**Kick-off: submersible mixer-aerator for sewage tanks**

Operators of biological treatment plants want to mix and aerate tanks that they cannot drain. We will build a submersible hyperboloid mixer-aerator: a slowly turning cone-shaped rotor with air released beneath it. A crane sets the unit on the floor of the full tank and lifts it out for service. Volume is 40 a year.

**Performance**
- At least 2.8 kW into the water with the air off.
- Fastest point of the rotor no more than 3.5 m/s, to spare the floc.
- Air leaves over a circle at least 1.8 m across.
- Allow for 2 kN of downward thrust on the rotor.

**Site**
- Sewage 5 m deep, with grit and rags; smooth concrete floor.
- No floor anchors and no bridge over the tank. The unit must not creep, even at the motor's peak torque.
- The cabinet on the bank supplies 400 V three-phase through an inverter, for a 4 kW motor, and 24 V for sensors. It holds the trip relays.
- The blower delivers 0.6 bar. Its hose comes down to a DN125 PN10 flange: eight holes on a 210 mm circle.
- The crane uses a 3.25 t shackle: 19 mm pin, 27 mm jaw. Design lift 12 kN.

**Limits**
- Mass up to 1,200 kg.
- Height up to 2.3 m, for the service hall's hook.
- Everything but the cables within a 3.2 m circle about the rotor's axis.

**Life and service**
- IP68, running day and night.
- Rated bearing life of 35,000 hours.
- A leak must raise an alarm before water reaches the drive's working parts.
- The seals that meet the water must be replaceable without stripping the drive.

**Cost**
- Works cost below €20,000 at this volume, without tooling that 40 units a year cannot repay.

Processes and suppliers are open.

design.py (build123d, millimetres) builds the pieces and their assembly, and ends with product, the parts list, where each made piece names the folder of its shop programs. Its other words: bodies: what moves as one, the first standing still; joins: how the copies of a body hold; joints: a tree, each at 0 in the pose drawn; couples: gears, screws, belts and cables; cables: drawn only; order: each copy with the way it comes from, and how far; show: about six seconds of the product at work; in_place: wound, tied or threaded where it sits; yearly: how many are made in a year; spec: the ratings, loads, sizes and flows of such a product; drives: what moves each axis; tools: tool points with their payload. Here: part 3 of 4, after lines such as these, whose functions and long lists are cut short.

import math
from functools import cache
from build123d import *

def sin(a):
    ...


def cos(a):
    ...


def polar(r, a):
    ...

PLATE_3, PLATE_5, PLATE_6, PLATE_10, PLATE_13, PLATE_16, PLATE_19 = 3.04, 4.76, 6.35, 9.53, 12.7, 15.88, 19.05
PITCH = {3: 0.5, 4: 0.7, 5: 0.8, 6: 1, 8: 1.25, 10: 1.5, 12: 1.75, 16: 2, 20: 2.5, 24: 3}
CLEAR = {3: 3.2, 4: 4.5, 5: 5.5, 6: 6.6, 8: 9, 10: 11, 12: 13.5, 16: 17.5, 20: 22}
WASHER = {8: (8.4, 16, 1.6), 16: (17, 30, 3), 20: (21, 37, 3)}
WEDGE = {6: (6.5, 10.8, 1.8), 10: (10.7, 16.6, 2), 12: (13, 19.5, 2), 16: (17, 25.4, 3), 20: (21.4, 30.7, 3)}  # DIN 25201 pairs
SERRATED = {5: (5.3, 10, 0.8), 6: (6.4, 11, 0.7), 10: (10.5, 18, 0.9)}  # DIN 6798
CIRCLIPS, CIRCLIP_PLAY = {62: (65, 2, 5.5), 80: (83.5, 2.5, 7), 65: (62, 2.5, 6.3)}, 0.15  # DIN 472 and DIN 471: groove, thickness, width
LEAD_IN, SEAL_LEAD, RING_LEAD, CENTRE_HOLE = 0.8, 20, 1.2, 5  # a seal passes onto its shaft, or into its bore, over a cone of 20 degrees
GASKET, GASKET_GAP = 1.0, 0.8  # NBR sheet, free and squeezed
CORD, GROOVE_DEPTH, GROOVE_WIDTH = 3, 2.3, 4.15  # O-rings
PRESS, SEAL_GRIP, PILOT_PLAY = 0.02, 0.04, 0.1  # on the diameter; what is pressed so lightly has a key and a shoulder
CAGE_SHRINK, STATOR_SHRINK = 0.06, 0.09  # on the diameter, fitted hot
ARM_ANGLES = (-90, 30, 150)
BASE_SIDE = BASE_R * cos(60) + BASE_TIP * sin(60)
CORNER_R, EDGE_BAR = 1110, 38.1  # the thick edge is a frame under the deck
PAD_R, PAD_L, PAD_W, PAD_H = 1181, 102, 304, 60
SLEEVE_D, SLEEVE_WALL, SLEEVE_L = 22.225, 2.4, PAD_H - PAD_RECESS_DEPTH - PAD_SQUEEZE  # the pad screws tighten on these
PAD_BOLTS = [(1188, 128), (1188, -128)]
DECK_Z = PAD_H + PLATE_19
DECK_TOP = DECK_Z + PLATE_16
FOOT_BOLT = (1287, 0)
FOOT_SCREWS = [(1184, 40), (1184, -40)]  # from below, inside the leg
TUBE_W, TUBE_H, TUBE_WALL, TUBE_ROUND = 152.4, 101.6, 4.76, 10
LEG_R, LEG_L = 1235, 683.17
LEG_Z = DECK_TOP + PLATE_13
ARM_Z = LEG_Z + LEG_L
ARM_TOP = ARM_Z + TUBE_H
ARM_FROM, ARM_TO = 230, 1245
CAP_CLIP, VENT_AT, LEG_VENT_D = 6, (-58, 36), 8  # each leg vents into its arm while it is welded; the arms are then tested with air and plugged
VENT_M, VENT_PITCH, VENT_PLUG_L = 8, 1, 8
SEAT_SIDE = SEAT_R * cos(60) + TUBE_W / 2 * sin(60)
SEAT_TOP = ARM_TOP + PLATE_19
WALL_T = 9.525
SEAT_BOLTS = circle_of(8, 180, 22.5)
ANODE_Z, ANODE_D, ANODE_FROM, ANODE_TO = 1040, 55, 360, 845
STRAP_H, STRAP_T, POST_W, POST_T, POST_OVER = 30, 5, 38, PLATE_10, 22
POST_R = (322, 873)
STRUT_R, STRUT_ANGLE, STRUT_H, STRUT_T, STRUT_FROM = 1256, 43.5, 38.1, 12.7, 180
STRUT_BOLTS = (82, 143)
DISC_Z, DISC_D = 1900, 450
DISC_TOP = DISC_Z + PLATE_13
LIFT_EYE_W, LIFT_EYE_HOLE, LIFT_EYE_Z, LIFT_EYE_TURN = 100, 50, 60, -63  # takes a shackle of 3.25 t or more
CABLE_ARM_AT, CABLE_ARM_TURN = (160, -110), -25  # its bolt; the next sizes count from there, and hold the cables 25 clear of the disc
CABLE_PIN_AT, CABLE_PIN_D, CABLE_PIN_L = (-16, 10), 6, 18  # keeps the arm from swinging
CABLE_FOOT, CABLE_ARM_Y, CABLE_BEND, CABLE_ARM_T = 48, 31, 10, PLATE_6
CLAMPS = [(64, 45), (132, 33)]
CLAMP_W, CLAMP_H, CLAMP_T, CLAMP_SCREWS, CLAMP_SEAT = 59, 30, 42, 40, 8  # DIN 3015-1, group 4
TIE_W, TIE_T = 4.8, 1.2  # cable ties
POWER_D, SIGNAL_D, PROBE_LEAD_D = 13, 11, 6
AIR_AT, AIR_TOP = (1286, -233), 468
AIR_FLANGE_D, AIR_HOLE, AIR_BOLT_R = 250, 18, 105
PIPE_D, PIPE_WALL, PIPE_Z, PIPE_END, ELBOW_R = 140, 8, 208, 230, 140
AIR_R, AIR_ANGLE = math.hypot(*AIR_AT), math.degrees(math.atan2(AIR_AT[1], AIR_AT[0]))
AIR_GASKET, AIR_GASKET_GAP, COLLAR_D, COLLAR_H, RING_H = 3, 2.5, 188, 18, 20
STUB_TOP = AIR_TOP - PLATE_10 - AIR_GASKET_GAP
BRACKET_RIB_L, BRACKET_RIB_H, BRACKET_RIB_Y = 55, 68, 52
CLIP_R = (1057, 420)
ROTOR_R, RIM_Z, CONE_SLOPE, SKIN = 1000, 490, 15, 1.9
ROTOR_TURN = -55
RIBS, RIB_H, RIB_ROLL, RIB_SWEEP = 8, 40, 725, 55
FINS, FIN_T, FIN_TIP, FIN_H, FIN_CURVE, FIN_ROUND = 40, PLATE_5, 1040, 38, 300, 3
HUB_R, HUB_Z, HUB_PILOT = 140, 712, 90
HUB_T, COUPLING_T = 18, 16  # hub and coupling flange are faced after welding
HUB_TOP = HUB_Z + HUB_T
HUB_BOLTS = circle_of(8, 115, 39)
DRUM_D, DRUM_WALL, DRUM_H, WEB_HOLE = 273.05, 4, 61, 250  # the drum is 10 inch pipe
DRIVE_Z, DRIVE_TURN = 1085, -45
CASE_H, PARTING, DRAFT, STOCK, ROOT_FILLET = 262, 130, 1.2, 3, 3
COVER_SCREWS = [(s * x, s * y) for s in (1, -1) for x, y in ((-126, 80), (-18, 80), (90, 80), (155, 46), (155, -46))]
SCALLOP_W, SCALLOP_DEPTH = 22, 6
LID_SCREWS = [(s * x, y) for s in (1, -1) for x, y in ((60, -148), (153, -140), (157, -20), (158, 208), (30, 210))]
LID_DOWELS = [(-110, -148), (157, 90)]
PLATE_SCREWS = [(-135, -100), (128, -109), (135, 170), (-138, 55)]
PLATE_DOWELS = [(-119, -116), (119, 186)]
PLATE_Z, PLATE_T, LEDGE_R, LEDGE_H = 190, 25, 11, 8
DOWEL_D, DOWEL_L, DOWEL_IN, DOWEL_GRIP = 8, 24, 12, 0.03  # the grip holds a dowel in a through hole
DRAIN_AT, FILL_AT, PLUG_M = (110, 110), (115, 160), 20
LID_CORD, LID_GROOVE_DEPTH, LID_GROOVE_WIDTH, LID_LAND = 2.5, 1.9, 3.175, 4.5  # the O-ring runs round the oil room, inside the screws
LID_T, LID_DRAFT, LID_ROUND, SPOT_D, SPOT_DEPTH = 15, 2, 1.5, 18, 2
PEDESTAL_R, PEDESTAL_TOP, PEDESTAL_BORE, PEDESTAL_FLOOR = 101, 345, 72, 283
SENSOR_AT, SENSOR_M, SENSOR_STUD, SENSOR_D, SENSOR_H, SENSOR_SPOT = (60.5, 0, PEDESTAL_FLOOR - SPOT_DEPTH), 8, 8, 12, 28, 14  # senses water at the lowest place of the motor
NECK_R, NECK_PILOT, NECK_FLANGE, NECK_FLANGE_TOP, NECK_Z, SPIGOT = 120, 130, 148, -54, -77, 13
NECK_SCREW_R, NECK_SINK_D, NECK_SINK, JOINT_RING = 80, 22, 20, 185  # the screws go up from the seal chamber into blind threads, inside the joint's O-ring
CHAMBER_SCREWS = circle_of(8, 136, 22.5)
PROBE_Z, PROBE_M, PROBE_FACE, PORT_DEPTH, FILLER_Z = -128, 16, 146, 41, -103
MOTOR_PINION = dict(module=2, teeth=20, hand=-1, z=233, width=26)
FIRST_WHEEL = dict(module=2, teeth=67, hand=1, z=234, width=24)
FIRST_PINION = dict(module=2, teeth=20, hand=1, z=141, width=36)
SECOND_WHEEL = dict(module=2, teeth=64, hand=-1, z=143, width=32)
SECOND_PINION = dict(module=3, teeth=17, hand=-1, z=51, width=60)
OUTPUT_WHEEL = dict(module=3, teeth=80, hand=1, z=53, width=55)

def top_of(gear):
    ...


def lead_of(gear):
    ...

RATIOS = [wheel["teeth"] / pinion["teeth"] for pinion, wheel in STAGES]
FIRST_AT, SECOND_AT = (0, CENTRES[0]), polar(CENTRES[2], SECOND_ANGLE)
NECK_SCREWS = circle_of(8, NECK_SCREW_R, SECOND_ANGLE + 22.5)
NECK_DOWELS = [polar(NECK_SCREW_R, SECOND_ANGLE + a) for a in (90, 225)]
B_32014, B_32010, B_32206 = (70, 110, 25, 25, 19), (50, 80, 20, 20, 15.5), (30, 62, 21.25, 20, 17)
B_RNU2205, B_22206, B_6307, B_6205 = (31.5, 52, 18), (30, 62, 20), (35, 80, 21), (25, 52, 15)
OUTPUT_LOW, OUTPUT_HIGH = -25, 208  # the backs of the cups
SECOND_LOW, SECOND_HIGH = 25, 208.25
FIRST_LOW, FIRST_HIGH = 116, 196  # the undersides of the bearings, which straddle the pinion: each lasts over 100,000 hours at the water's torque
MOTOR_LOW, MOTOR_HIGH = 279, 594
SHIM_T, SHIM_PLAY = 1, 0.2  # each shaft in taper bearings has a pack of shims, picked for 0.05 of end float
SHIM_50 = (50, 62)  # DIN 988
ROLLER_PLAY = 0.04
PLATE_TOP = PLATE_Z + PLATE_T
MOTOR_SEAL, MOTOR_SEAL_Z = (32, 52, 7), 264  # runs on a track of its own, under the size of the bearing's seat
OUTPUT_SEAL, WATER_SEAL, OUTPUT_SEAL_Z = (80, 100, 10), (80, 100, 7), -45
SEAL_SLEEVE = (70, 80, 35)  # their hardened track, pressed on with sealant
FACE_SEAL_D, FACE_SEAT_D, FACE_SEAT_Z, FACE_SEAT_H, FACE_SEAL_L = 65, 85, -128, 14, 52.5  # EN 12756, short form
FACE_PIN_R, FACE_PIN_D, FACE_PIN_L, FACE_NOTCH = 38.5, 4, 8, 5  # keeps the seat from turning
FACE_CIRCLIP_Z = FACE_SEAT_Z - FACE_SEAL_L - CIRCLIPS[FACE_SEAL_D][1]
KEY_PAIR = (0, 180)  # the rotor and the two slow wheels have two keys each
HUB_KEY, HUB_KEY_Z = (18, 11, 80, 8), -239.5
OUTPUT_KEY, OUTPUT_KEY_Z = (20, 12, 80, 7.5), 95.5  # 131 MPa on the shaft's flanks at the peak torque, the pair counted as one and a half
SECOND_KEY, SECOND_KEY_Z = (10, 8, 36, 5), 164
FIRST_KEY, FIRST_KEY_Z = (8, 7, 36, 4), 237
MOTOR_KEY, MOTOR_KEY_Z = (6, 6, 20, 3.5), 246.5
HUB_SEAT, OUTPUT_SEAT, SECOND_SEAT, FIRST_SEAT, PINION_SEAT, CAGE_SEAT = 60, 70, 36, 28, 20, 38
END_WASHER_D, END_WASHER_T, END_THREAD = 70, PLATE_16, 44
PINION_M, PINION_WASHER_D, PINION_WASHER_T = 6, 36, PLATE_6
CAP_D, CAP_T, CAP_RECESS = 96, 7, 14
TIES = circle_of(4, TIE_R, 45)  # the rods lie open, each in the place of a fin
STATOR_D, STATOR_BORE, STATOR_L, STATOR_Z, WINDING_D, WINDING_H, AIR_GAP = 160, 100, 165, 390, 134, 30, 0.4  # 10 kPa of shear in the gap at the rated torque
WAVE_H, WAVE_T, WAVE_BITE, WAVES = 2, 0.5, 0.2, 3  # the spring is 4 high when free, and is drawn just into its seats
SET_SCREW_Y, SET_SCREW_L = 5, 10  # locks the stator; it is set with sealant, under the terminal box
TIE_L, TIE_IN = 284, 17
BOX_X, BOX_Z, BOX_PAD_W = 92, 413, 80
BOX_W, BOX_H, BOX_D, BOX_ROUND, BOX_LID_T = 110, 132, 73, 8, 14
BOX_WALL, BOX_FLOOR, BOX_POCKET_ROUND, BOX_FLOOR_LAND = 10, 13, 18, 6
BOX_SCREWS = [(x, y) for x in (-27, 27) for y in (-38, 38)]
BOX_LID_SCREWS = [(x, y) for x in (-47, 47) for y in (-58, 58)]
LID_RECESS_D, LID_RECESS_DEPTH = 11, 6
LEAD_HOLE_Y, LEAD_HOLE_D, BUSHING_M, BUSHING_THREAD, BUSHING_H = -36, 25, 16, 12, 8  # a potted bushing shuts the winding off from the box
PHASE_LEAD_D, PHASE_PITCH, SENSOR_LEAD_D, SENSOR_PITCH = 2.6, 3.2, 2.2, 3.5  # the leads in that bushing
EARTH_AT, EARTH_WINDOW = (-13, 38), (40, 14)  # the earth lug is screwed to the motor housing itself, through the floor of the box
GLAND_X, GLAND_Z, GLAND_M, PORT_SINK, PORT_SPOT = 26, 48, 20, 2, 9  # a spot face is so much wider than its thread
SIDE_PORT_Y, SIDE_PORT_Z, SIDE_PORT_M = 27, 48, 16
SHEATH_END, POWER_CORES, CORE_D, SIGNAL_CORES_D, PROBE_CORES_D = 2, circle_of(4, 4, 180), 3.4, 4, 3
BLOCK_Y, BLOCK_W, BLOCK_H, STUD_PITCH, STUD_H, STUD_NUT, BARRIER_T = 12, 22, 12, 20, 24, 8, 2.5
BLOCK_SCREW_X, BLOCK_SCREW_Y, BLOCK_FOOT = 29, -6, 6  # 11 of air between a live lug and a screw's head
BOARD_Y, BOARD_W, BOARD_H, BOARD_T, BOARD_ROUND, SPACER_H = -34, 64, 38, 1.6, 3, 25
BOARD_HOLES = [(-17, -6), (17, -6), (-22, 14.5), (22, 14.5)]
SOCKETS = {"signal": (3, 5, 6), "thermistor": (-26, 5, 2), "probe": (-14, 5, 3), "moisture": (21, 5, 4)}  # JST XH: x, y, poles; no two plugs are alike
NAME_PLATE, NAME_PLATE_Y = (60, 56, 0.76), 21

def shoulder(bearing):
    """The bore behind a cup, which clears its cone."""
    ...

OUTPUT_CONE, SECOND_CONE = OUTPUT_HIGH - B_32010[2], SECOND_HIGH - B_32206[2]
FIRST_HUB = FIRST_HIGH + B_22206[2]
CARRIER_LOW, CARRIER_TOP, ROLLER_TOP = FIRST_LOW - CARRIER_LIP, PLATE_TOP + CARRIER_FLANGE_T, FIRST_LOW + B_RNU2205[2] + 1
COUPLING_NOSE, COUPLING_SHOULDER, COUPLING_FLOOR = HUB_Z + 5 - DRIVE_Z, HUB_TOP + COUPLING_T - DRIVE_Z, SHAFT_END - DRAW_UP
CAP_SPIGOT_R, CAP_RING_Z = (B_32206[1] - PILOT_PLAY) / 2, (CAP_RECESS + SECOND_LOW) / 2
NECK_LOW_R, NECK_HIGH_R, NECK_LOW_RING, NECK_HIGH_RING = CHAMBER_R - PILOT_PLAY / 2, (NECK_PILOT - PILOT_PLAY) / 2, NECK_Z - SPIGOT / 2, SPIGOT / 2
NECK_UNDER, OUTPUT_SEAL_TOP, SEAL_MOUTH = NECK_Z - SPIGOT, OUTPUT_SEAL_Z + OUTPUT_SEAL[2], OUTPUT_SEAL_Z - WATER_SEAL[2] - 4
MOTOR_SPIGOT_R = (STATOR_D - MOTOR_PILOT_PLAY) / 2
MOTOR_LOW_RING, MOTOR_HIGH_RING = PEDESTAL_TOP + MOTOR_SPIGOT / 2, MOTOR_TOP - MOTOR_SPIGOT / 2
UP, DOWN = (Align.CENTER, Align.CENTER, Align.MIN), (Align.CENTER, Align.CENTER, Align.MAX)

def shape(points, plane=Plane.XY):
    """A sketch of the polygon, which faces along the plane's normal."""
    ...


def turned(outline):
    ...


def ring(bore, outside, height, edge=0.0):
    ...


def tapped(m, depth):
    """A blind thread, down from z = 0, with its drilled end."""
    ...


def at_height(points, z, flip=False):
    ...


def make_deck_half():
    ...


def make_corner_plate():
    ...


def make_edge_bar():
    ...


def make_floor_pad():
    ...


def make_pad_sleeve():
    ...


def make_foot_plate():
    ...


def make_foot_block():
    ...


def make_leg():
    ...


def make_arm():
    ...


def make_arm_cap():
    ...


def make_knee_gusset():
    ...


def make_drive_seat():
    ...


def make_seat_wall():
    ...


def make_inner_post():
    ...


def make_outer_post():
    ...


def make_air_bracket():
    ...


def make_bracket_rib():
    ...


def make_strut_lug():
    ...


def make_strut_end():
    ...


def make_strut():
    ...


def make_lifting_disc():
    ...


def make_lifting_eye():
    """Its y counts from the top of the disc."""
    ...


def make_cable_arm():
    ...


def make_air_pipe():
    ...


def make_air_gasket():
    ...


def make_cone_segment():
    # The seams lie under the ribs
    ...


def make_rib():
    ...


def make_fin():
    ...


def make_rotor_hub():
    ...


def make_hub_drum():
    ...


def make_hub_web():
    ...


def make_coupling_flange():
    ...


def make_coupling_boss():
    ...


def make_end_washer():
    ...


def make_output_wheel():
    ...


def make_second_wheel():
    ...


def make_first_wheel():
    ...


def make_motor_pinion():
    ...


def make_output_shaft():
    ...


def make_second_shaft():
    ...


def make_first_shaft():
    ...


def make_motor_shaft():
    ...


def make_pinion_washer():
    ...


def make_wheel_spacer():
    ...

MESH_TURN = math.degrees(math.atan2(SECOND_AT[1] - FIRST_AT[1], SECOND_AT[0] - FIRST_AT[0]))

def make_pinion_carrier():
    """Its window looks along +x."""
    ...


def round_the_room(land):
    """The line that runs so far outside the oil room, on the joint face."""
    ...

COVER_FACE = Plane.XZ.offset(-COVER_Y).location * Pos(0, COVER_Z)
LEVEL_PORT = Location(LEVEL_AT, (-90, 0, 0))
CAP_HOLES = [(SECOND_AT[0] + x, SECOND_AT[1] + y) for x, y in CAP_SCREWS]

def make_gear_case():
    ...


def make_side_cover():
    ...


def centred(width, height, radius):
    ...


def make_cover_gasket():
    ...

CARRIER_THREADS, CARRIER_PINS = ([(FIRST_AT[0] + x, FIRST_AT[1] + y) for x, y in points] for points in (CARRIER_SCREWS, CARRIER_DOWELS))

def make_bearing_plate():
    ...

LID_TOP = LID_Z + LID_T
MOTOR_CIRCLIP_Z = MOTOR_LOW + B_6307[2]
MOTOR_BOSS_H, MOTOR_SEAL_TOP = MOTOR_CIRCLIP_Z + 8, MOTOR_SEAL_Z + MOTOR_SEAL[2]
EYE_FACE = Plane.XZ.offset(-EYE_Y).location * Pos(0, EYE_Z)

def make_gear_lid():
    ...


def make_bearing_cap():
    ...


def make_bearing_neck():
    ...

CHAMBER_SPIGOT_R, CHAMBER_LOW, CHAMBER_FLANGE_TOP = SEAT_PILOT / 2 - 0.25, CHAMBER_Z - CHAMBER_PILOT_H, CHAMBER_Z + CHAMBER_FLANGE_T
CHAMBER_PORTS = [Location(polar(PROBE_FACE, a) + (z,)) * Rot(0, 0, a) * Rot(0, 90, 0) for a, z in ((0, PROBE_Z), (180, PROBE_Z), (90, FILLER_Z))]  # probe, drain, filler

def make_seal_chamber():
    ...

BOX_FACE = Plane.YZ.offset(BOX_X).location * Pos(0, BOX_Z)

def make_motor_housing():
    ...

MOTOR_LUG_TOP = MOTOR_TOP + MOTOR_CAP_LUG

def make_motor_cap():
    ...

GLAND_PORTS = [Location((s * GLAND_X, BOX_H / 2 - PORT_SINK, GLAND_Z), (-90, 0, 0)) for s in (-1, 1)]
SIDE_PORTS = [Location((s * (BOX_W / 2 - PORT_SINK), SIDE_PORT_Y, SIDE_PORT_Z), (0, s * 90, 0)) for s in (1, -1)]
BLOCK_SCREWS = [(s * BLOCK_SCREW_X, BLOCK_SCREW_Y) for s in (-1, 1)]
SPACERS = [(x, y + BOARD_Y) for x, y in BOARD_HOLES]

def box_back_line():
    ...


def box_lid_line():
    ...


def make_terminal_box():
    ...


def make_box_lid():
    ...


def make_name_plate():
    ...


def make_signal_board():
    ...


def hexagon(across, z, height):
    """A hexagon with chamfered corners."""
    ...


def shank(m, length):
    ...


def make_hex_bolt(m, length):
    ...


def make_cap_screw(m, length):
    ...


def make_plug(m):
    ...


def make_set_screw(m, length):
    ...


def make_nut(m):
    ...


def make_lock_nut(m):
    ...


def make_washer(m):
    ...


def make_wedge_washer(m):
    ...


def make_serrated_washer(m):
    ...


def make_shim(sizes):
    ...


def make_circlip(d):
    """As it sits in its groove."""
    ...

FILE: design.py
def make_dowel():
    return turned([(0, 0), (DOWEL_D / 2, 0, 0.8), (DOWEL_D / 2, DOWEL_L, 0.8), (0, DOWEL_L)])


def make_pull_dowel():
    with BuildPart() as part:
        add(make_dowel())
        with Locations((0, 0, DOWEL_L)):
            add(tapped(5, 8), mode=Mode.SUBTRACT)
    return part.part


def make_spring_pin(d, length):
    with BuildPart() as part:
        add(ring(0.6 * d, d + SEAL_GRIP, length, 0.3))
        Box(d, 0.6, length, align=(Align.MIN, Align.CENTER, Align.MIN), mode=Mode.SUBTRACT)
    return part.part


def make_key(key):
    with BuildPart() as part:
        with BuildSketch(Plane.YZ):
            SlotOverall(key[2], key[0], rotation=90)
        extrude(amount=key[1])
    return part.part


def o_ring_bore(spigot_r):
    return round(2 * (spigot_r - GROOVE_DEPTH))


def make_o_ring(bore):
    with BuildPart() as part:
        Torus((bore + CORD) / 2, CORD / 2)
    return part.part


def make_cord_ring(line):
    path = line.moved(Pos(0, 0, -LID_GROOVE_DEPTH / 2))
    with BuildPart() as part:
        with BuildSketch(Plane(path @ 0, z_dir=path % 0)):
            Circle(LID_CORD / 2)
        sweep(path=path)
    return part.part


def raceway(bearing):
    """The cup's radius inside, at its back and at its front."""
    return shoulder(bearing) / 2 - 1.5, bearing[1] / 2 - 2


def make_taper_cup(bearing):
    (_, outside, _, _, cup), (back, front) = bearing, raceway(bearing)
    return turned([(back, 0), (outside / 2, 0, 1), (outside / 2, cup, 0.3), (front, cup)])


def make_taper_cone(bearing):
    """The cone with its rollers and cage."""
    (bore, outside, width, cone, cup), (back, front) = bearing, raceway(bearing)
    z = width - cone
    rib = (bore + outside) / 4 - 1
    return turned([(bore / 2, z, 1), (back + (front - back) * z / cup - 0.05, z), (front - 0.05, cup), (rib, cup + 2), (rib, width), (bore / 2, width, 1)])


def make_roller_bearing():
    """The outer ring with its rollers, which run on the hardened shaft."""
    bore, outside, width = B_RNU2205
    track, rib = (bore + ROLLER_PLAY) / 2, outside / 2 - 5
    return turned([(rib, 0), (outside / 2, 0, 0.6), (outside / 2, width, 0.6), (rib, width), (rib, width - 2.5), (track, width - 2.5, 0.4), (track, 2.5, 0.4), (rib, 2.5)])


def ball_track(bearing, play=0.0):
    """The room that the balls or barrel rollers and their cage sweep."""
    bore, outside, width = bearing
    with BuildPart() as part:
        with Locations((0, 0, width / 2)):
            Torus((bore + outside) / 4, 0.15 * (outside - bore) + play)
    return part.part


def make_inner_ring(bearing):
    with BuildPart() as part:
        add(ring(bearing[0], bearing[0] + 0.32 * (bearing[1] - bearing[0]), bearing[2], 0.6))
        add(ball_track(bearing))
    return part.part


def make_outer_ring(bearing):
    with BuildPart() as part:
        add(ring(bearing[1] - 0.32 * (bearing[1] - bearing[0]), bearing[1], bearing[2], 0.6))
        add(ball_track(bearing, 0.04), mode=Mode.SUBTRACT)
    return part.part


def make_lip_seal(seal):
    bore, outside, width = seal
    return turned([(bore / 2 + 1, 0), (outside / 2 + 0.15, 0, 0.6), (outside / 2 + 0.15, width, 0.3), (outside / 2 - 2, width), (outside / 2 - 2, 2), (bore / 2 + 3.5, 2), (bore / 2 + 2.5, width - 1),
                   (bore / 2 + 0.8, width - 1), (bore / 2 - 0.3, width - 2.5)])


def make_seal_sleeve():
    bore, outside, width = SEAL_SLEEVE
    return turned([(bore / 2, 0, LEAD_IN), (outside / 2, 0, RING_LEAD, SEAL_LEAD), (outside / 2, width, 0.3), (bore / 2, width, LEAD_IN)])


def make_seal_seat():
    """Its back lies on z = 0."""
    with BuildPart() as part:
        add(ring(FACE_SEAL_D + 2, FACE_SEAT_D + SEAL_GRIP, FACE_SEAT_H, 0.6))
        Box(FACE_SEAT_D, FACE_NOTCH, FACE_NOTCH, align=(Align.MIN, Align.CENTER, Align.MIN), mode=Mode.SUBTRACT)
    return part.part


def make_seal_head():
    r, h = (FACE_SEAL_D - SEAL_GRIP) / 2, FACE_SEAL_L - FACE_SEAT_H
    return turned([(r + 2, 0), (r + 7, 0), (r + 7, 4), (r + 10, 4), (r + 10, 16), (r + 8, 18), (r + 8, h - 10), (r + 10, h - 8), (r + 10, h), (r, h, 0.6), (r, 14), (r + 2, 12)])


def make_wave_spring():
    inner, outer, swing = 44.5 / 2, (B_6205[1] - 1) / 2, (WAVE_H - WAVE_T) / 2 + WAVE_BITE
    rows = [(a, (WAVE_H - WAVE_T) / 2 + swing * cos(WAVES * a)) for a in range(0, 360 // WAVES + 1, 10)]
    with BuildPart() as wave:
        loft([shape([(inner, z), (outer, z), (outer, z + WAVE_T), (inner, z + WAVE_T)], Plane((0, 0, 0), (*polar(1, a), 0), (*polar(1, a - 90), 0))) for a, z in rows])
    with BuildPart() as part:
        with PolarLocations(0, WAVES):
            add(wave.part)
    return part.part


def make_stator():
    inner, back = STATOR_BORE / 2 + 4, (STATOR_D + STATOR_SHRINK) / 2
    return turned([(inner, -WINDING_H, 6), (WINDING_D / 2, -WINDING_H, 6), (WINDING_D / 2, 0), (back, 0, LEAD_IN), (back, STATOR_L, LEAD_IN), (WINDING_D / 2, STATOR_L),
                   (WINDING_D / 2, STATOR_L + WINDING_H, 6), (inner, STATOR_L + WINDING_H, 6), (inner, STATOR_L), (STATOR_BORE / 2, STATOR_L), (STATOR_BORE / 2, 0), (inner, 0)])


def make_cage_rotor():
    r = STATOR_BORE / 2 - AIR_GAP
    return turned([(CAGE_SEAT / 2, 0, LEAD_IN), (30, 0), (31, -12), (r - 2, -12), (r - 1, 0), (r, 0), (r, STATOR_L), (r - 1, STATOR_L), (r - 2, STATOR_L + 12), (31, STATOR_L + 12),
                   (30, STATOR_L), (CAGE_SEAT / 2, STATOR_L, LEAD_IN)])


EYES = {24: (50, 90, 50, 20, 36)}  # DIN 580: collar, ring outside and inside, collar height, shank


def make_eye_bolt(m):
    collar, outside, inside, height, length = EYES[m]
    with BuildPart() as part:
        add(turned([(0, 0), (collar / 2, 0), (collar / 2, height / 3), (collar / 4, height), (0, height)]))
        with Locations(Location((0, 0, outside / 2 + 1), (0, 90, 0))):
            Torus((outside + inside) / 4, (outside - inside) / 4)
        add(shank(m, length))
    return part.part


GLAND_THREAD = 9


def gland_height(m):
    return 2 * m


def potting_room(m):
    return turned([(0, -GLAND_THREAD), (m / 2 - 2, -GLAND_THREAD), (m / 2 - 2, m / 2), (0, m / 2)])


def make_gland(m, cable):
    with BuildPart() as part:
        add(turned([(0, -GLAND_THREAD), (m / 2, -GLAND_THREAD, 0.6), (m / 2, gland_height(m), 2), (0, gland_height(m))]))
        add(hexagon(m + 4, 0, m / 4))
        add(hexagon(m + 4, 0.6 * m, 0.8 * m))
        Hole(cable / 2)
        add(potting_room(m), mode=Mode.SUBTRACT)
    return part.part

def make_potting(m, cable, core, cores=((0, 0),)):
    with BuildPart() as part:
        add(potting_room(m))
        with Locations((0, 0, SHEATH_END)):
            Cylinder(cable / 2, m, align=UP, mode=Mode.SUBTRACT)
        with Locations(*cores):
            Hole(core / 2)
    return part.part


def make_lead_bushing():
    with BuildPart() as part:
        add(hexagon(BUSHING_M + 4, 0, BUSHING_H))
        add(shank(BUSHING_M, BUSHING_THREAD))
        with GridLocations(PHASE_PITCH, 0, 3, 1):
            Hole(PHASE_LEAD_D / 2)
        with GridLocations(0, 2 * SENSOR_PITCH, 1, 2):
            Hole(SENSOR_LEAD_D / 2)
    return part.part


def make_moisture_sensor():
    """Its two ring electrodes lie flush in the foot of the stem."""
    with BuildPart() as part:
        Cylinder(SENSOR_D / 2, SENSOR_H - 8, align=UP)
        add(hexagon(10, SENSOR_H - 8, 8))
        add(shank(SENSOR_M, SENSOR_STUD))
    return part.part


PROBE_L = 44


def make_leak_probe():
    """Its bare electrode stands out of an insulating stem."""
    with BuildPart() as part:
        add(turned([(0, -38), (2, -38, 0.5), (2, -28), (4.5, -28, 1), (4.5, -12), (PROBE_M / 2, -12, 0.6), (PROBE_M / 2, 0), (9, 0), (9, 30), (5, 34), (5, PROBE_L), (0, PROBE_L)]))
        add(hexagon(22, 0, 10))
        with Locations((-8, 0, 21)):
            Box(32, 16, 16)
    return part.part


def make_terminal_block():
    with BuildPart() as part:
        Box(3 * STUD_PITCH, BLOCK_W, BLOCK_H, align=UP)
        with GridLocations(STUD_PITCH, 0, 4, 1):
            Box(BARRIER_T, BLOCK_W, BLOCK_H + STUD_NUT, align=UP)
        with GridLocations(STUD_PITCH, 0, 3, 1):
            Cylinder(2.5, STUD_H, align=UP)
            add(hexagon(8, BLOCK_H, STUD_NUT))
        with Locations((0, BLOCK_SCREW_Y - BLOCK_Y)):
            Box(2 * BLOCK_SCREW_X + 10, 2 * (BLOCK_Y - BLOCK_SCREW_Y) - BLOCK_W, BLOCK_FOOT, align=UP)
            with GridLocations(2 * BLOCK_SCREW_X, 0, 2, 1):
                Hole(CLEAR[4] / 2)
    return part.part


LUG_T, LUG_L = 0.8, 17


def make_earth_lug():
    """DIN 46234, with its barrel along +x."""
    with BuildPart() as part:
        with BuildSketch():
            Circle(SERRATED[5][1] / 2)
            Rectangle(LUG_L, 4, align=(Align.MIN, Align.CENTER))
            Circle(SERRATED[5][0] / 2, mode=Mode.SUBTRACT)
        extrude(amount=LUG_T)
        with Locations((LUG_L, 0, 2.2)):
            Cylinder(2.4, 7, rotation=(0, -90, 0), align=UP)
    return part.part


def make_board_spacer():
    with BuildPart() as part:
        add(hexagon(5.5, 0, SPACER_H))
        add(shank(3, 6))
        with Locations((0, 0, SPACER_H)):
            Hole(3 / 2, 8)
    return part.part


PLUG_H = 10


def make_plug_and_socket(poles):
    with BuildPart() as part:
        Box(2.5 * poles + 2.4, 5.75, 7, align=UP)
        Box(2.5 * poles + 0.8, 4, PLUG_H, align=UP)
    return part.part


def make_clamp_half(cable):
    """The cable runs along y in the parting face; the elastomer insert that squeezes it is drawn as part of the half."""
    with BuildPart() as part:
        extrude(centred(CLAMP_W, CLAMP_H, 8), CLAMP_T / 2)
        Cylinder(cable / 2, CLAMP_H, rotation=(90, 0, 0), mode=Mode.SUBTRACT)
        with Locations(*[(s * CLAMP_SCREWS / 2, 0, CLAMP_T / 2) for s in (-1, 1)]):
            CounterBoreHole(CLEAR[6] / 2, 6, CLAMP_T / 2 - CLAMP_SEAT)
    return part.part


def make_cable_tie():
    """Round both cables, which run along z."""
    length = POWER_D + SIGNAL_D + 1
    with BuildPart() as part:
        with BuildSketch():
            SlotOverall(length + 2 * TIE_T, POWER_D + 2 * TIE_T)
            with Locations((length / 2 + TIE_T + 2, 0)):
                Rectangle(6, 8)
            SlotOverall(length, POWER_D, mode=Mode.SUBTRACT)
        extrude(amount=TIE_W / 2, both=True)
    return part.part


def make_anode():
    with BuildPart() as part:
        with Locations(((ANODE_FROM + ANODE_TO) / 2, 0, 0)):
            Cylinder(ANODE_D / 2, ANODE_TO - ANODE_FROM, rotation=(0, 90, 0))
        fillet(part.edges().filter_by(GeomType.CIRCLE), 6)
        with BuildSketch(Plane.XZ):
            with Locations((sum(POST_R) / 2, 0)):
                RectangleRounded(POST_R[1] - POST_R[0] + POST_W, STRAP_H, 3)
            with Locations(*[(r, 0) for r in POST_R]):
                Circle(CLEAR[10] / 2, mode=Mode.SUBTRACT)
        extrude(amount=STRAP_T / 2, both=True)
    return part.part


def make_stub_end():
    r, length = PIPE_D / 2, STUB_TOP - PIPE_Z - ELBOW_R
    return turned([(r - PIPE_WALL, -length), (r, -length), (r, -COLLAR_H - 30), (r + 6, -COLLAR_H - 24), (r + 6, -COLLAR_H), (COLLAR_D / 2, -COLLAR_H), (COLLAR_D / 2, 0), (r - PIPE_WALL, 0)])


def make_backing_ring():
    with BuildPart() as part:
        add(ring(PIPE_D + 18, AIR_FLANGE_D, RING_H, 2))
        with PolarLocations(AIR_BOLT_R, 8):
            Hole(AIR_HOLE / 2)
    return part.part


def make_air_elbow():
    with BuildPart() as part:
        with BuildSketch():
            with Locations((ELBOW_R, 0)):
                Circle(PIPE_D / 2)
                Circle(PIPE_D / 2 - PIPE_WALL, mode=Mode.SUBTRACT)
        revolve(axis=Axis.Y, revolution_arc=90)
    return part.part


CLIP_BAND, CLIP_BOSS, CLIP_STUD = 3, 14, 70
CLIP_DROP = PIPE_D / 2 + CLIP_BAND + CLIP_BOSS


def make_pipe_clip():
    with BuildPart() as part:
        with BuildSketch(Plane.YZ):
            Circle(PIPE_D / 2 + CLIP_BAND)
            Rectangle(PIPE_D + 50, 4 * CLIP_BAND)
        extrude(amount=15, both=True)
        with Locations((0, 0, -CLIP_DROP)):
            add(hexagon(24, 0, CLIP_BOSS + CLIP_BAND))
            add(shank(16, CLIP_STUD))
        Cylinder(PIPE_D / 2, 40, rotation=(0, 90, 0), mode=Mode.SUBTRACT)
    return part.part


# ---- Places
def meshing(gear, at, turn, other, other_at):
    """The turn of the other gear that puts its teeth into this one's gaps."""
    way = math.degrees(math.atan2(other_at[1] - at[1], other_at[0] - at[0]))
    tooth = turn + 360 * (other["z"] - gear["z"]) / lead_of(gear)
    return way + 180 - (180 - (way - tooth) * gear["teeth"]) / other["teeth"]


SECOND_TURN = meshing(OUTPUT_WHEEL, (0, 0), ROTOR_TURN - DRIVE_TURN, SECOND_PINION, SECOND_AT)
FIRST_TURN = meshing(SECOND_WHEEL, SECOND_AT, SECOND_TURN, FIRST_PINION, FIRST_AT)
MOTOR_TURN = meshing(FIRST_WHEEL, FIRST_AT, FIRST_TURN, MOTOR_PINION, (0, 0))

FLIP, UPRIGHT = Rot(180, 0, 0), Plane.XZ.location
ARMS = [Rot(0, 0, a) for a in ARM_ANGLES]
SIDES = [Rot(0, 0, a + 60) for a in ARM_ANGLES]
NEAR = ARMS[0]
STRUTS = [arm * Plane((STRUT_R, 0, ARM_TOP), (-cos(STRUT_ANGLE), 0, sin(STRUT_ANGLE)), (sin(STRUT_ANGLE), 0, cos(STRUT_ANGLE))).location for arm in ARMS]
STRUT_HOLES = [strut * Pos(s, 0, 0) for strut in STRUTS for s in STRUT_BOLTS]
ANODE_HOLES = [arm * Pos(r, 0, ANODE_Z) * UPRIGHT for arm in ARMS for r in POST_R]
FOOT_HOLES = [arm * Pos(*FOOT_BOLT) for arm in ARMS]
FOOT_UNDER = [arm * Pos(*p, PAD_H) * FLIP for arm in ARMS for p in FOOT_SCREWS]
PAD_PLACES = [arm * Pos(*p) for arm in ARMS for p in PAD_BOLTS]
PAD_HEAD = PAD_H - SLEEVE_L - WASHER[16][2]
AIR = NEAR * Rot(0, 0, AIR_ANGLE)
AIR_FLANGE = NEAR * Pos(*AIR_AT)
RING_Z = STUB_TOP - COLLAR_H - RING_H
AIR_HEADS = [AIR_FLANGE * Pos(0, AIR_BOLT_R, AIR_TOP), AIR_FLANGE * Pos(0, -AIR_BOLT_R, RING_Z) * FLIP]
AIR_NUTS = [AIR_FLANGE * Pos(0, AIR_BOLT_R, RING_Z) * FLIP, AIR_FLANGE * Pos(0, -AIR_BOLT_R, AIR_TOP)]
CLIP_NUTS = [AIR * Pos(r, 0, z) * turn for z, turn in ((DECK_TOP, Location()), (DECK_Z, FLIP)) for r in CLIP_R]
CABLE_ARM = Pos(*CABLE_ARM_AT, DISC_TOP) * Rot(0, 0, CABLE_ARM_TURN)
CLAMP_PLACES = [CABLE_ARM * Pos(x, CABLE_ARM_Y - CLAMP_T / 2, z) * UPRIGHT for x, z in CLAMPS]
BUNDLE = [Plane(at, across, way).location for at, across, way in (((158, -112, 1717), (0.6, 0.7, -0.21), (0.5, -0.15, 0.93)), ((216, -130, 1823), (1, -0.2, -0.42), (0.4, -0.1, 1)))]
ROTOR = Rot(0, 0, ROTOR_TURN)
LEVEL = Pos(0, 0, DRIVE_Z)
DRIVE = LEVEL * Rot(0, 0, DRIVE_TURN)
OUTPUT = LEVEL * ROTOR
SECOND = DRIVE * Pos(*SECOND_AT) * Rot(0, 0, SECOND_TURN)
FIRST = DRIVE * Pos(*FIRST_AT) * Rot(0, 0, FIRST_TURN)
MOTOR = DRIVE * Rot(0, 0, MOTOR_TURN)
COVER = DRIVE * COVER_FACE * Pos(0, 0, GASKET_GAP)
BOX = DRIVE * BOX_FACE
BOX_LID = BOX * Pos(0, 0, BOX_D)
ENTRIES = {"Power": BOX * GLAND_PORTS[0], "Signal": BOX * GLAND_PORTS[1], "Probe": BOX * SIDE_PORTS[0]}
BUSHING = BOX * Pos(0, LEAD_HOLE_Y)
BOARD = BOX * Pos(0, BOARD_Y, BOX_FLOOR + SPACER_H)
SQUEEZE = Pos(0, 0, -(GASKET + GASKET_GAP) / 2)
COUNTER_CUPS = [SECOND * Pos(0, 0, SECOND_LOW), SECOND * Pos(0, 0, SECOND_HIGH) * FLIP]
CARRIER_PLACE = DRIVE * Pos(*FIRST_AT) * Rot(0, 0, MESH_TURN)
GEAR_ENDS = [MOTOR * Pos(0, 0, MOTOR_PINION["z"]) * FLIP, FIRST * Pos(0, 0, top_of(FIRST_WHEEL))]
ARM_CAPS = [arm * Pos(r, 0, ARM_Z + TUBE_H / 2) * Plane.YZ.location for r in (ARM_TO, ARM_FROM - PLATE_5) for arm in ARMS]
EARTH = BOX * Pos(EARTH_AT)


def lifted(places, height):
    return [place * Pos(0, 0, height) for place in places]


def copies(places, piece):
    return [place * piece for place in places]


def on(place, points, z, flip=False):
    return [place * p for p in at_height(points, z, flip)]


def keyed(shaft, d, key, z):
    return shaft * Pos(d / 2 - key[3], 0, z) * make_key(key)


if __name__ == "__main__":
    deck, segment, rib, fin = make_deck_half(), make_cone_segment(), make_rib(), make_fin()
    assembly = Compound(children=[
        *copies([NEAR * Pos(0, 0, DECK_Z), NEAR * Pos(0, 0, DECK_TOP) * FLIP], deck),  # Deck half
        *copies(lifted(ARMS, PAD_H), make_corner_plate()),  # Corner plate
        *copies([side * Pos(BASE_SIDE - EDGE_BAR / 2, 0, PAD_H + PLATE_19 / 2) * Rot(0, 0, 90) for side in SIDES], make_edge_bar()),  # Edge bar
        *copies([arm * Pos(PAD_R, 0, 0) for arm in ARMS], make_floor_pad()),  # Floor pad
        *copies(lifted(PAD_PLACES, PAD_H - SLEEVE_L), make_pad_sleeve()),  # Pad sleeve
        *copies([p * FLIP for p in lifted(PAD_PLACES, PAD_HEAD)], make_cap_screw(16, 100)),  # Pad screw
        *copies(lifted(PAD_PLACES, PAD_HEAD) + lifted(PAD_PLACES, DECK_TOP), make_washer(16)),  # Pad washer
        *copies(lifted(PAD_PLACES, DECK_TOP + WASHER[16][2]), make_lock_nut(16)),  # Pad nut
        *copies(lifted(ARMS, DECK_TOP), make_foot_plate()),  # Foot plate
        *copies(lifted(FOOT_HOLES, LEG_Z + WASHER[16][2]), make_hex_bolt(16, 80)),  # Foot bolt
        *copies(lifted(FOOT_HOLES, LEG_Z) + lifted(FOOT_HOLES, PAD_H - WASHER[16][2]), make_washer(16)),  # Foot washer
        *copies([p * FLIP for p in lifted(FOOT_HOLES, PAD_H - WASHER[16][2])], make_lock_nut(16)),  # Foot nut
        *copies(FOOT_UNDER, make_wedge_washer(12)),  # Foot lock washer
        *copies(lifted(FOOT_UNDER, WEDGE[12][2]), make_cap_screw(12, 70)),  # Foot screw
        *copies([arm * Pos(FOOT_SCREWS[0][0], 0, LEG_Z) for arm in ARMS], make_foot_block()),  # Foot block
        *copies([arm * Pos(LEG_R - TUBE_H / 2, 0, LEG_Z) * Rot(0, -90, 0) for arm in ARMS], make_leg()),  # Leg
        *copies([arm * Pos(ARM_FROM, 0, ARM_Z + TUBE_H / 2) for arm in ARMS], make_arm()),  # Arm
        *copies(ARM_CAPS, make_arm_cap()),  # Arm cap
        *copies([cap * Pos(*VENT_AT, PLATE_5) for cap in ARM_CAPS[:3]] + [cap * Pos(*VENT_AT) * FLIP for cap in ARM_CAPS[3:]], make_set_screw(VENT_M, VENT_PLUG_L)),  # Vent plug
        *copies([arm * Plane((LEG_R - TUBE_H, PLATE_10 / 2, ARM_Z), (-1, 0, 0), (0, -1, 0)).location for arm in ARMS], make_knee_gusset()),  # Knee gusset
        Pos(0, 0, ARM_TOP) * make_drive_seat(),  # Drive seat-1
        *copies([side * Pos(SEAT_SIDE - WALL_T / 2, 0, ARM_Z + TUBE_H / 2) * Rot(0, 0, -90) for side in SIDES], make_seat_wall()),  # Seat wall
        *copies([arm * Pos(POST_R[0], STRAP_T / 2 + POST_T, SEAT_TOP) * UPRIGHT for arm in ARMS], make_inner_post()),  # Inner post
        *copies([arm * Pos(POST_R[1], STRAP_T / 2 + POST_T, ARM_TOP) * UPRIGHT for arm in ARMS], make_outer_post()),  # Outer post
        *copies(lifted(ARMS, ANODE_Z), make_anode()),  # Anode
        *copies(lifted(ANODE_HOLES, STRAP_T / 2), make_hex_bolt(10, 30)),  # Anode bolt
        *copies([p * FLIP for p in lifted(ANODE_HOLES, -STRAP_T / 2 - POST_T)], make_serrated_washer(10)),  # Anode washer
        *copies([p * FLIP for p in lifted(ANODE_HOLES, -STRAP_T / 2 - POST_T - SERRATED[10][2])], make_lock_nut(10)),  # Anode nut
        *copies(lifted(STRUTS, -PLATE_13), make_strut_lug()),  # Strut lug
        *copies(lifted(STRUTS, -PLATE_13 / 2), make_strut_end()),  # Strut end
        *copies(STRUTS, make_strut()),  # Strut
        *copies(lifted(STRUT_HOLES, PLATE_13 / 2 + WASHER[20][2]), make_hex_bolt(20, 60)),  # Strut bolt
        *copies(lifted(STRUT_HOLES, PLATE_13 / 2) + lifted(STRUT_HOLES, -1.5 * PLATE_13 - WASHER[20][2]), make_washer(20)),  # Strut washer
        *copies([p * FLIP for p in lifted(STRUT_HOLES, -1.5 * PLATE_13 - WASHER[20][2])], make_lock_nut(20)),  # Strut nut
        Pos(0, 0, DISC_Z) * make_lifting_disc(),  # Lifting disc-1
        Rot(0, 0, LIFT_EYE_TURN) * Pos(0, PLATE_19 / 2, DISC_TOP) * UPRIGHT * make_lifting_eye(),  # Lifting eye-1
        CABLE_ARM * make_cable_arm(),  # Cable arm-1
        CABLE_ARM * Pos(0, 0, CABLE_ARM_T) * make_hex_bolt(12, 35),  # Cable arm bolt-1
        CABLE_ARM * Pos(0, 0, -PLATE_13) * FLIP * make_lock_nut(12),  # Cable arm nut-1
        CABLE_ARM * Pos(*CABLE_PIN_AT, CABLE_ARM_T - CABLE_PIN_L) * make_spring_pin(CABLE_PIN_D, CABLE_PIN_L),  # Cable arm pin-1
        *copies([CLAMP_PLACES[0] * FLIP, CLAMP_PLACES[0]], make_clamp_half(POWER_D)),  # Power clamp
        *copies([CLAMP_PLACES[1] * FLIP, CLAMP_PLACES[1]], make_clamp_half(SIGNAL_D)),  # Signal clamp
        *copies(BUNDLE, make_cable_tie()),  # Cable tie
        *copies([p * Pos(s * CLAMP_SCREWS / 2, 0, CLAMP_SEAT) for p in CLAMP_PLACES for s in (-1, 1)], make_cap_screw(6, 35)),  # Clamp screw
        NEAR * Pos(0, 0, AIR_TOP - PLATE_10) * make_air_bracket(),  # Air bracket-1
        *copies([NEAR * Pos(LEG_R, y, z) * turn * Pos(0, PLATE_10 / 2, 0) * UPRIGHT for z, turn in ((AIR_TOP, Location()), (AIR_TOP - PLATE_10, FLIP)) for y in (-BRACKET_RIB_Y, BRACKET_RIB_Y)], make_bracket_rib()),  # Bracket rib
        AIR_FLANGE * Pos(0, 0, STUB_TOP - (AIR_GASKET - AIR_GASKET_GAP) / 2) * make_air_gasket(),  # Air gasket-1
        AIR_FLANGE * Pos(0, 0, STUB_TOP) * make_stub_end(),  # Stub end-1
        AIR_FLANGE * Pos(0, 0, RING_Z) * make_backing_ring(),  # Backing ring-1
        *copies(AIR_HEADS, make_hex_bolt(16, 70)),  # Air bolt
        *copies(AIR_NUTS, make_nut(16)),  # Air nut
        AIR * Pos(AIR_R - ELBOW_R, 0, PIPE_Z + ELBOW_R) * make_air_elbow(),  # Air elbow-1
        AIR * Pos(PIPE_END, 0, PIPE_Z) * Rot(0, 90, 0) * make_air_pipe(),  # Air pipe-1
        *copies([AIR * Pos(r, 0, PIPE_Z) for r in CLIP_R], make_pipe_clip()),  # Pipe clip
        *copies(CLIP_NUTS[:2], make_nut(16)),  # Clip nut
        *copies(CLIP_NUTS[2:], make_lock_nut(16)),  # Clip lock nut
        *copies([ROTOR * Pos(0, 0, RIM_Z) * Rot(0, 0, 360 * k / RIBS) for k in range(RIBS)], segment),  # Cone segment
        *copies([ROTOR * Pos(0, 0, RIM_Z) * Rot(0, 0, 360 * k / RIBS) for k in range(RIBS)], rib),  # Rib
        *copies([ROTOR * Rot(0, 0, 360 * k / FINS) * Pos(0, FIN_T / 2, RIM_Z) * UPRIGHT for k in range(FINS)], fin),  # Fin
        ROTOR * Pos(0, 0, HUB_Z) * make_rotor_hub(),  # Rotor hub-1
        ROTOR * Pos(0, 0, HUB_Z - DRUM_H) * make_hub_drum(),  # Hub drum-1
        ROTOR * Pos(0, 0, HUB_Z - DRUM_H - PLATE_3) * make_hub_web(),  # Hub web-1
        ROTOR * Pos(0, 0, HUB_TOP) * make_coupling_flange(),  # Coupling flange-1
        OUTPUT * make_coupling_boss(),  # Coupling boss-1
        *copies(on(ROTOR, HUB_BOLTS, HUB_TOP + COUPLING_T), make_wedge_washer(16)),  # Hub lock washer
        *copies(on(ROTOR, HUB_BOLTS, HUB_TOP + COUPLING_T + WEDGE[16][2]), make_hex_bolt(16, 35)),  # Hub bolt
        OUTPUT * Pos(0, 0, COUPLING_FLOOR) * FLIP * make_end_washer(),  # End washer-1
        OUTPUT * Pos(0, 0, COUPLING_FLOOR - END_WASHER_T) * FLIP * make_wedge_washer(20),  # End lock washer-1
        OUTPUT * Pos(0, 0, COUPLING_FLOOR - END_WASHER_T - WEDGE[20][2]) * FLIP * make_hex_bolt(20, 60),  # End bolt-1
        OUTPUT * make_output_shaft(),  # Output shaft-1
        *[keyed(OUTPUT * Rot(0, 0, turn), HUB_SEAT, HUB_KEY, HUB_KEY_Z) for turn in KEY_PAIR],  # Hub key
        *[keyed(OUTPUT * Rot(0, 0, turn), OUTPUT_SEAT, OUTPUT_KEY, OUTPUT_KEY_Z) for turn in KEY_PAIR],  # Output key
        OUTPUT * make_output_wheel(),  # Output wheel-1
        OUTPUT * make_wheel_spacer(),  # Wheel spacer-1
        *copies([OUTPUT * Pos(0, 0, OUTPUT_CONE - SHIM_T), SECOND * Pos(0, 0, SECOND_HIGH)], make_shim(SHIM_50)),  # Shim
        OUTPUT * Pos(0, 0, OUTPUT_LOW) * make_taper_cone(B_32014),  # Lower output cone-1
        OUTPUT * Pos(0, 0, OUTPUT_LOW) * make_taper_cup(B_32014),  # Lower output cup-1
        OUTPUT * Pos(0, 0, OUTPUT_HIGH) * FLIP * make_taper_cone(B_32010),  # Upper output cone-1
        OUTPUT * Pos(0, 0, OUTPUT_HIGH) * FLIP * make_taper_cup(B_32010),  # Upper output cup-1
        LEVEL * Pos(0, 0, OUTPUT_SEAL_Z) * make_lip_seal(OUTPUT_SEAL),  # Output lip seal-1
        LEVEL * Pos(0, 0, OUTPUT_SEAL_Z) * FLIP * make_lip_seal(WATER_SEAL),  # Water lip seal-1
        OUTPUT * Pos(0, 0, OUTPUT_LOW - SEAL_SLEEVE[2]) * make_seal_sleeve(),  # Seal sleeve-1
        OUTPUT * Pos(0, 0, FACE_CIRCLIP_Z) * make_circlip(FACE_SEAL_D),  # Seal circlip-1
        LEVEL * Pos(0, 0, FACE_SEAT_Z) * FLIP * make_seal_seat(),  # Seal seat-1
        LEVEL * Pos(FACE_PIN_R, 0, FACE_SEAT_Z - FACE_PIN_L / 2) * make_spring_pin(FACE_PIN_D, FACE_PIN_L),  # Seat pin-1
        OUTPUT * Pos(0, 0, FACE_SEAT_Z - FACE_SEAT_H) * FLIP * make_seal_head(),  # Seal head-1
        LEVEL * make_seal_chamber(),  # Seal chamber-1
        *copies(on(LEVEL, SEAT_BOLTS, CHAMBER_FLANGE_TOP - SPOT_DEPTH), make_wedge_washer(12)),  # Seat washer
        *copies(on(LEVEL, SEAT_BOLTS, CHAMBER_FLANGE_TOP - SPOT_DEPTH + WEDGE[12][2]), make_hex_bolt(12, 30)),  # Seat bolt
        LEVEL * CHAMBER_PORTS[0] * make_leak_probe(),  # Leak probe-1
        *copies([LEVEL * CHAMBER_PORTS[1], BOX * SIDE_PORTS[1], LEVEL * CHAMBER_PORTS[2], DRIVE * LEVEL_PORT], make_plug(PROBE_M)),  # Small plug
        DRIVE * make_bearing_neck(),  # Bearing neck-1
        *copies(on(LEVEL, CHAMBER_SCREWS, NECK_FLANGE_TOP), make_hex_bolt(10, 40)),  # Chamber screw
        LEVEL * Pos(0, 0, NECK_LOW_RING) * make_o_ring(o_ring_bore(NECK_LOW_R)),  # Chamber O-ring-1
        LEVEL * Pos(0, 0, NECK_HIGH_RING) * make_o_ring(o_ring_bore(NECK_HIGH_R)),  # Neck O-ring-1
        LEVEL * Pos(0, 0, -GROOVE_DEPTH / 2) * make_o_ring(JOINT_RING),  # Joint O-ring-1
        DRIVE * make_gear_case(),  # Gear case-1
        *copies(on(DRIVE, NECK_SCREWS, NECK_UNDER + NECK_SINK, flip=True), make_wedge_washer(12)),  # Neck lock washer
        *copies(on(DRIVE, NECK_SCREWS, NECK_UNDER + NECK_SINK - WEDGE[12][2], flip=True), make_cap_screw(12, 90)),  # Neck screw
        *copies(on(DRIVE, [DRAIN_AT], 0, flip=True) + on(DRIVE, [FILL_AT], LID_TOP - SPOT_DEPTH), make_plug(PLUG_M)),  # Oil plug
        DRIVE * Pos(*SECOND_AT) * make_bearing_cap(),  # Bearing cap-1
        DRIVE * Pos(*SECOND_AT, CAP_RING_Z) * make_o_ring(o_ring_bore(CAP_SPIGOT_R)),  # Cap O-ring-1
        *copies(on(DRIVE, CAP_HOLES, CAP_RECESS - CAP_T, flip=True), make_cap_screw(6, 16)),  # Cap screw
        SECOND * make_second_shaft(),  # Second shaft-1
        SECOND * make_second_wheel(),  # Second wheel-1
        *[keyed(SECOND * Rot(0, 0, turn), SECOND_SEAT, SECOND_KEY, SECOND_KEY_Z) for turn in KEY_PAIR],  # Second key
        FIRST * make_first_shaft(),  # First shaft-1
        FIRST * make_first_wheel(),  # First wheel-1
        keyed(FIRST, FIRST_SEAT, FIRST_KEY, FIRST_KEY_Z),  # First key-1
        *copies(COUNTER_CUPS, make_taper_cone(B_32206)),  # Countershaft cone
        *copies(COUNTER_CUPS, make_taper_cup(B_32206)),  # Countershaft cup
        FIRST * Pos(0, 0, FIRST_LOW) * make_roller_bearing(),  # Roller bearing-1
        FIRST * Pos(0, 0, FIRST_HIGH) * make_inner_ring(B_22206),  # Carrier inner ring-1
        FIRST * Pos(0, 0, FIRST_HIGH) * make_outer_ring(B_22206),  # Carrier outer ring-1
        CARRIER_PLACE * Pos(0, 0, FIRST_HUB) * make_circlip(B_22206[1]),  # Carrier circlip-1
        CARRIER_PLACE * make_pinion_carrier(),  # Pinion carrier-1
        *copies(on(DRIVE, CARRIER_THREADS, CARRIER_TOP), make_cap_screw(8, 30)),  # Carrier screw
        *copies(on(DRIVE, CARRIER_PINS, CARRIER_TOP - DOWEL_L), make_pull_dowel()),  # Carrier dowel
        DRIVE * make_bearing_plate(),  # Bearing plate-1
        *copies(on(DRIVE, PLATE_SCREWS, PLATE_TOP), make_wedge_washer(10)),  # Plate lock washer
        *copies(on(DRIVE, PLATE_SCREWS, PLATE_TOP + WEDGE[10][2]), make_cap_screw(10, 40)),  # Plate screw
        *copies(on(DRIVE, PLATE_DOWELS, PLATE_Z - DOWEL_IN) + on(DRIVE, LID_DOWELS, CASE_H - DOWEL_IN) + on(DRIVE, NECK_DOWELS, DOWEL_IN - DOWEL_L), make_dowel()),  # Dowel
        COVER * SQUEEZE * make_cover_gasket(),  # Cover gasket-1
        COVER * make_side_cover(),  # Side cover-1
        *copies(on(COVER, COVER_SCREWS, PLATE_13 - SCALLOP_DEPTH), make_cap_screw(8, 20)),  # Cover screw
        DRIVE * make_cord_ring(round_the_room(LID_LAND)),  # Lid O-ring-1
        DRIVE * make_gear_lid(),  # Gear lid-1
        *copies(on(DRIVE, LID_SCREWS, LID_TOP - SPOT_DEPTH), make_cap_screw(8, 30)),  # Lid screw
        DRIVE * EYE_FACE * Rot(0, 0, 90) * make_eye_bolt(24),  # Drive eye-1
        MOTOR * make_motor_shaft(),  # Motor shaft-1
        MOTOR * make_motor_pinion(),  # Motor pinion-1
        keyed(MOTOR, PINION_SEAT, MOTOR_KEY, MOTOR_KEY_Z),  # Motor key-1
        *copies(GEAR_ENDS, make_pinion_washer()),  # Pinion washer
        *copies(lifted(GEAR_ENDS, PINION_WASHER_T), make_wedge_washer(PINION_M)),  # Pinion lock washer
        *copies(lifted(GEAR_ENDS, PINION_WASHER_T + WEDGE[PINION_M][2]), make_cap_screw(PINION_M, 20)),  # Pinion screw
        MOTOR * Pos(0, 0, STATOR_Z) * make_cage_rotor(),  # Cage rotor-1
        DRIVE * Pos(0, 0, STATOR_Z) * make_stator(),  # Stator-1
        DRIVE * Pos(0, 0, MOTOR_SEAL_TOP) * FLIP * make_lip_seal(MOTOR_SEAL),  # Motor lip seal-1
        MOTOR * Pos(0, 0, MOTOR_LOW) * make_inner_ring(B_6307),  # Lower motor inner ring-1
        MOTOR * Pos(0, 0, MOTOR_LOW) * make_outer_ring(B_6307),  # Lower motor outer ring-1
        DRIVE * Pos(0, 0, MOTOR_CIRCLIP_Z) * make_circlip(B_6307[1]),  # Motor circlip-1
        MOTOR * Pos(0, 0, MOTOR_HIGH) * make_inner_ring(B_6205),  # Upper motor inner ring-1

        MOTOR * Pos(0, 0, MOTOR_HIGH) * make_outer_ring(B_6205),  # Upper motor outer ring-1
        DRIVE * Pos(0, 0, MOTOR_HIGH + B_6205[2]) * make_wave_spring(),  # Wave spring-1
        DRIVE * make_motor_housing(),  # Motor housing-1
        BOX * Pos(0, SET_SCREW_Y, (STATOR_D + STATOR_SHRINK) / 2 + SET_SCREW_L - BOX_X) * make_set_screw(6, SET_SCREW_L),  # Stator screw-1
        DRIVE * make_motor_cap(),  # Motor cap-1
        *copies([DRIVE * Pos(0, 0, z) for z in (MOTOR_LOW_RING, MOTOR_HIGH_RING)], make_o_ring(o_ring_bore(MOTOR_SPIGOT_R))),  # Motor O-ring
        *copies(on(DRIVE, TIES, PEDESTAL_TOP - TIE_IN + TIE_L), shank(8, TIE_L)),  # Tie rod
        *copies(on(DRIVE, TIES, MOTOR_LUG_TOP), make_washer(8)),  # Tie washer
        *copies(on(DRIVE, TIES, MOTOR_LUG_TOP + WASHER[8][2]), make_lock_nut(8)),  # Tie nut
        DRIVE * Pos(SENSOR_AT) * make_moisture_sensor(),  # Moisture sensor-1
        BUSHING * make_lead_bushing(),  # Lead bushing-1
        BOX * FLIP * make_cord_ring(box_back_line()),  # Box O-ring-1
        BOX * make_terminal_box(),  # Terminal box-1
        *copies(on(BOX, BOX_SCREWS, BOX_FLOOR), make_serrated_washer(6)),  # Box washer
        *copies(on(BOX, BOX_SCREWS, BOX_FLOOR + SERRATED[6][2]), make_cap_screw(6, 22)),  # Box screw
        BOX * Pos(0, BLOCK_Y, BOX_FLOOR) * make_terminal_block(),  # Terminal block-1
        *copies(on(BOX, BLOCK_SCREWS, BOX_FLOOR + BLOCK_FOOT), make_cap_screw(4, 12)),  # Block screw
        EARTH * make_serrated_washer(5),  # Earth lock washer-1
        EARTH * Pos(0, 0, SERRATED[5][2]) * make_earth_lug(),  # Earth lug-1
        EARTH * Pos(0, 0, SERRATED[5][2] + LUG_T) * make_cap_screw(5, 8),  # Earth screw-1
        *copies(on(BOX, SPACERS, BOX_FLOOR), make_board_spacer()),  # Board spacer
        BOARD * make_signal_board(),  # Signal board-1
        *copies(on(BOARD, BOARD_HOLES, BOARD_T), make_cap_screw(3, 6)),  # Board screw
        BOARD * Pos(*SOCKETS["signal"][:2], BOARD_T) * make_plug_and_socket(SOCKETS["signal"][2]),  # Signal connector-1
        BOARD * Pos(*SOCKETS["thermistor"][:2], BOARD_T) * make_plug_and_socket(SOCKETS["thermistor"][2]),  # Thermistor connector-1
        BOARD * Pos(*SOCKETS["probe"][:2], BOARD_T) * make_plug_and_socket(SOCKETS["probe"][2]),  # Probe connector-1
        BOARD * Pos(*SOCKETS["moisture"][:2], BOARD_T) * make_plug_and_socket(SOCKETS["moisture"][2]),  # Moisture connector-1
        ENTRIES["Power"] * make_gland(GLAND_M, POWER_D),  # Power gland-1
        ENTRIES["Signal"] * make_gland(GLAND_M, SIGNAL_D),  # Signal gland-1
        ENTRIES["Probe"] * make_gland(SIDE_PORT_M, PROBE_LEAD_D),  # Probe gland-1
        ENTRIES["Power"] * make_potting(GLAND_M, POWER_D, CORE_D, POWER_CORES),  # Power potting-1
        ENTRIES["Signal"] * make_potting(GLAND_M, SIGNAL_D, SIGNAL_CORES_D),  # Signal potting-1
        ENTRIES["Probe"] * make_potting(SIDE_PORT_M, PROBE_LEAD_D, PROBE_CORES_D),  # Probe potting-1
        BOX_LID * FLIP * make_cord_ring(box_lid_line()),  # Box lid O-ring-1
        BOX_LID * make_box_lid(),  # Box lid-1
        *copies(on(BOX_LID, BOX_LID_SCREWS, BOX_LID_T - LID_RECESS_DEPTH), make_serrated_washer(5)),  # Box lid washer
        *copies(on(BOX_LID, BOX_LID_SCREWS, BOX_LID_T - LID_RECESS_DEPTH + SERRATED[5][2]), make_cap_screw(5, 20)),  # Box lid screw
        BOX_LID * Pos(0, NAME_PLATE_Y, BOX_LID_T) * make_name_plate(),  # Name plate-1
    ])


# ---- The product
STEEL, STAINLESS, IRON, GEAR_STEEL, BLACK = "structural steel S355", "stainless steel 316", "cast iron", "case-hardening steel 16MnCr5", "black paint"
NBR, PALE = "rubber NBR", "#e8dfc0 plastic"
RATIO = math.prod(RATIOS)
MOTOR_NM, MOTOR_RPM, EFFICIENCY = 26.3, 1450, 0.94
POWER_NUMBER, WATER_DENSITY = 0.9, 1000  # of the finned rotor without air
WATER_NM = POWER_NUMBER * WATER_DENSITY * (MOTOR_RPM / RATIO / 60) ** 2 * (2 * ROTOR_R / 1000) ** 5 / math.tau  # 84 % of the rated torque, at 28.7 rpm


def thread(d, z0, z1, at=(0, 0), male=False, pitch=None):
    return {"male": male, "d": d, "pitch": pitch or PITCH[d], "from": [*at, z0], "to": [*at, z1]}


def made(material, finish, *names, **more):
    return {name: {"folder": name.lower().replace(" ", "_"), "material": material, "finish": finish, **more} for name in names}


def standard(size, *names, finish="stainless steel"):
    return {name: {"bought": size, "finish": finish, **({"material": STAINLESS} if finish != "steel" else {})} for name in names}


def unit(name, finish, material, grams=None, **more):
    return {"bought": name, "finish": finish, "material": material, **({"grams": grams} if grams else {}), **more}


def wedge_unit(m):
    return unit(f"wedge-locking washer pair DIN 25201 M{m}", "stainless steel", STAINLESS)


def shim_unit(sizes):
    return unit("shim rings DIN 988 {}x{}, a pack of {} mm".format(*sizes, SHIM_T), "steel", "steel DC01")


def bearing_unit(name, *parts):
    return {part: unit(name, "steel", "bearing steel 100Cr6", grams) for part, grams in parts}


def taper_unit(name, part, cone, cup):
    """Cone and cup are fitted apart."""
    return {f"{part} {half}": unit(f"{half} of taper roller bearing {name}", "steel", "bearing steel 100Cr6", grams) for half, grams in (("cone", cone), ("cup", cup))}


def circlip_unit(d, material="spring steel"):
    return unit(f"circlip DIN {472 if CIRCLIPS[d][0] > d else 471} {d}x{CIRCLIPS[d][1]}", "steel", material, flexible=True)


def serrated_unit(m):
    """It bites through the paint, and so bonds what it holds."""
    return unit(f"serrated lock washer DIN 6798 A{m}", "stainless steel", STAINLESS)
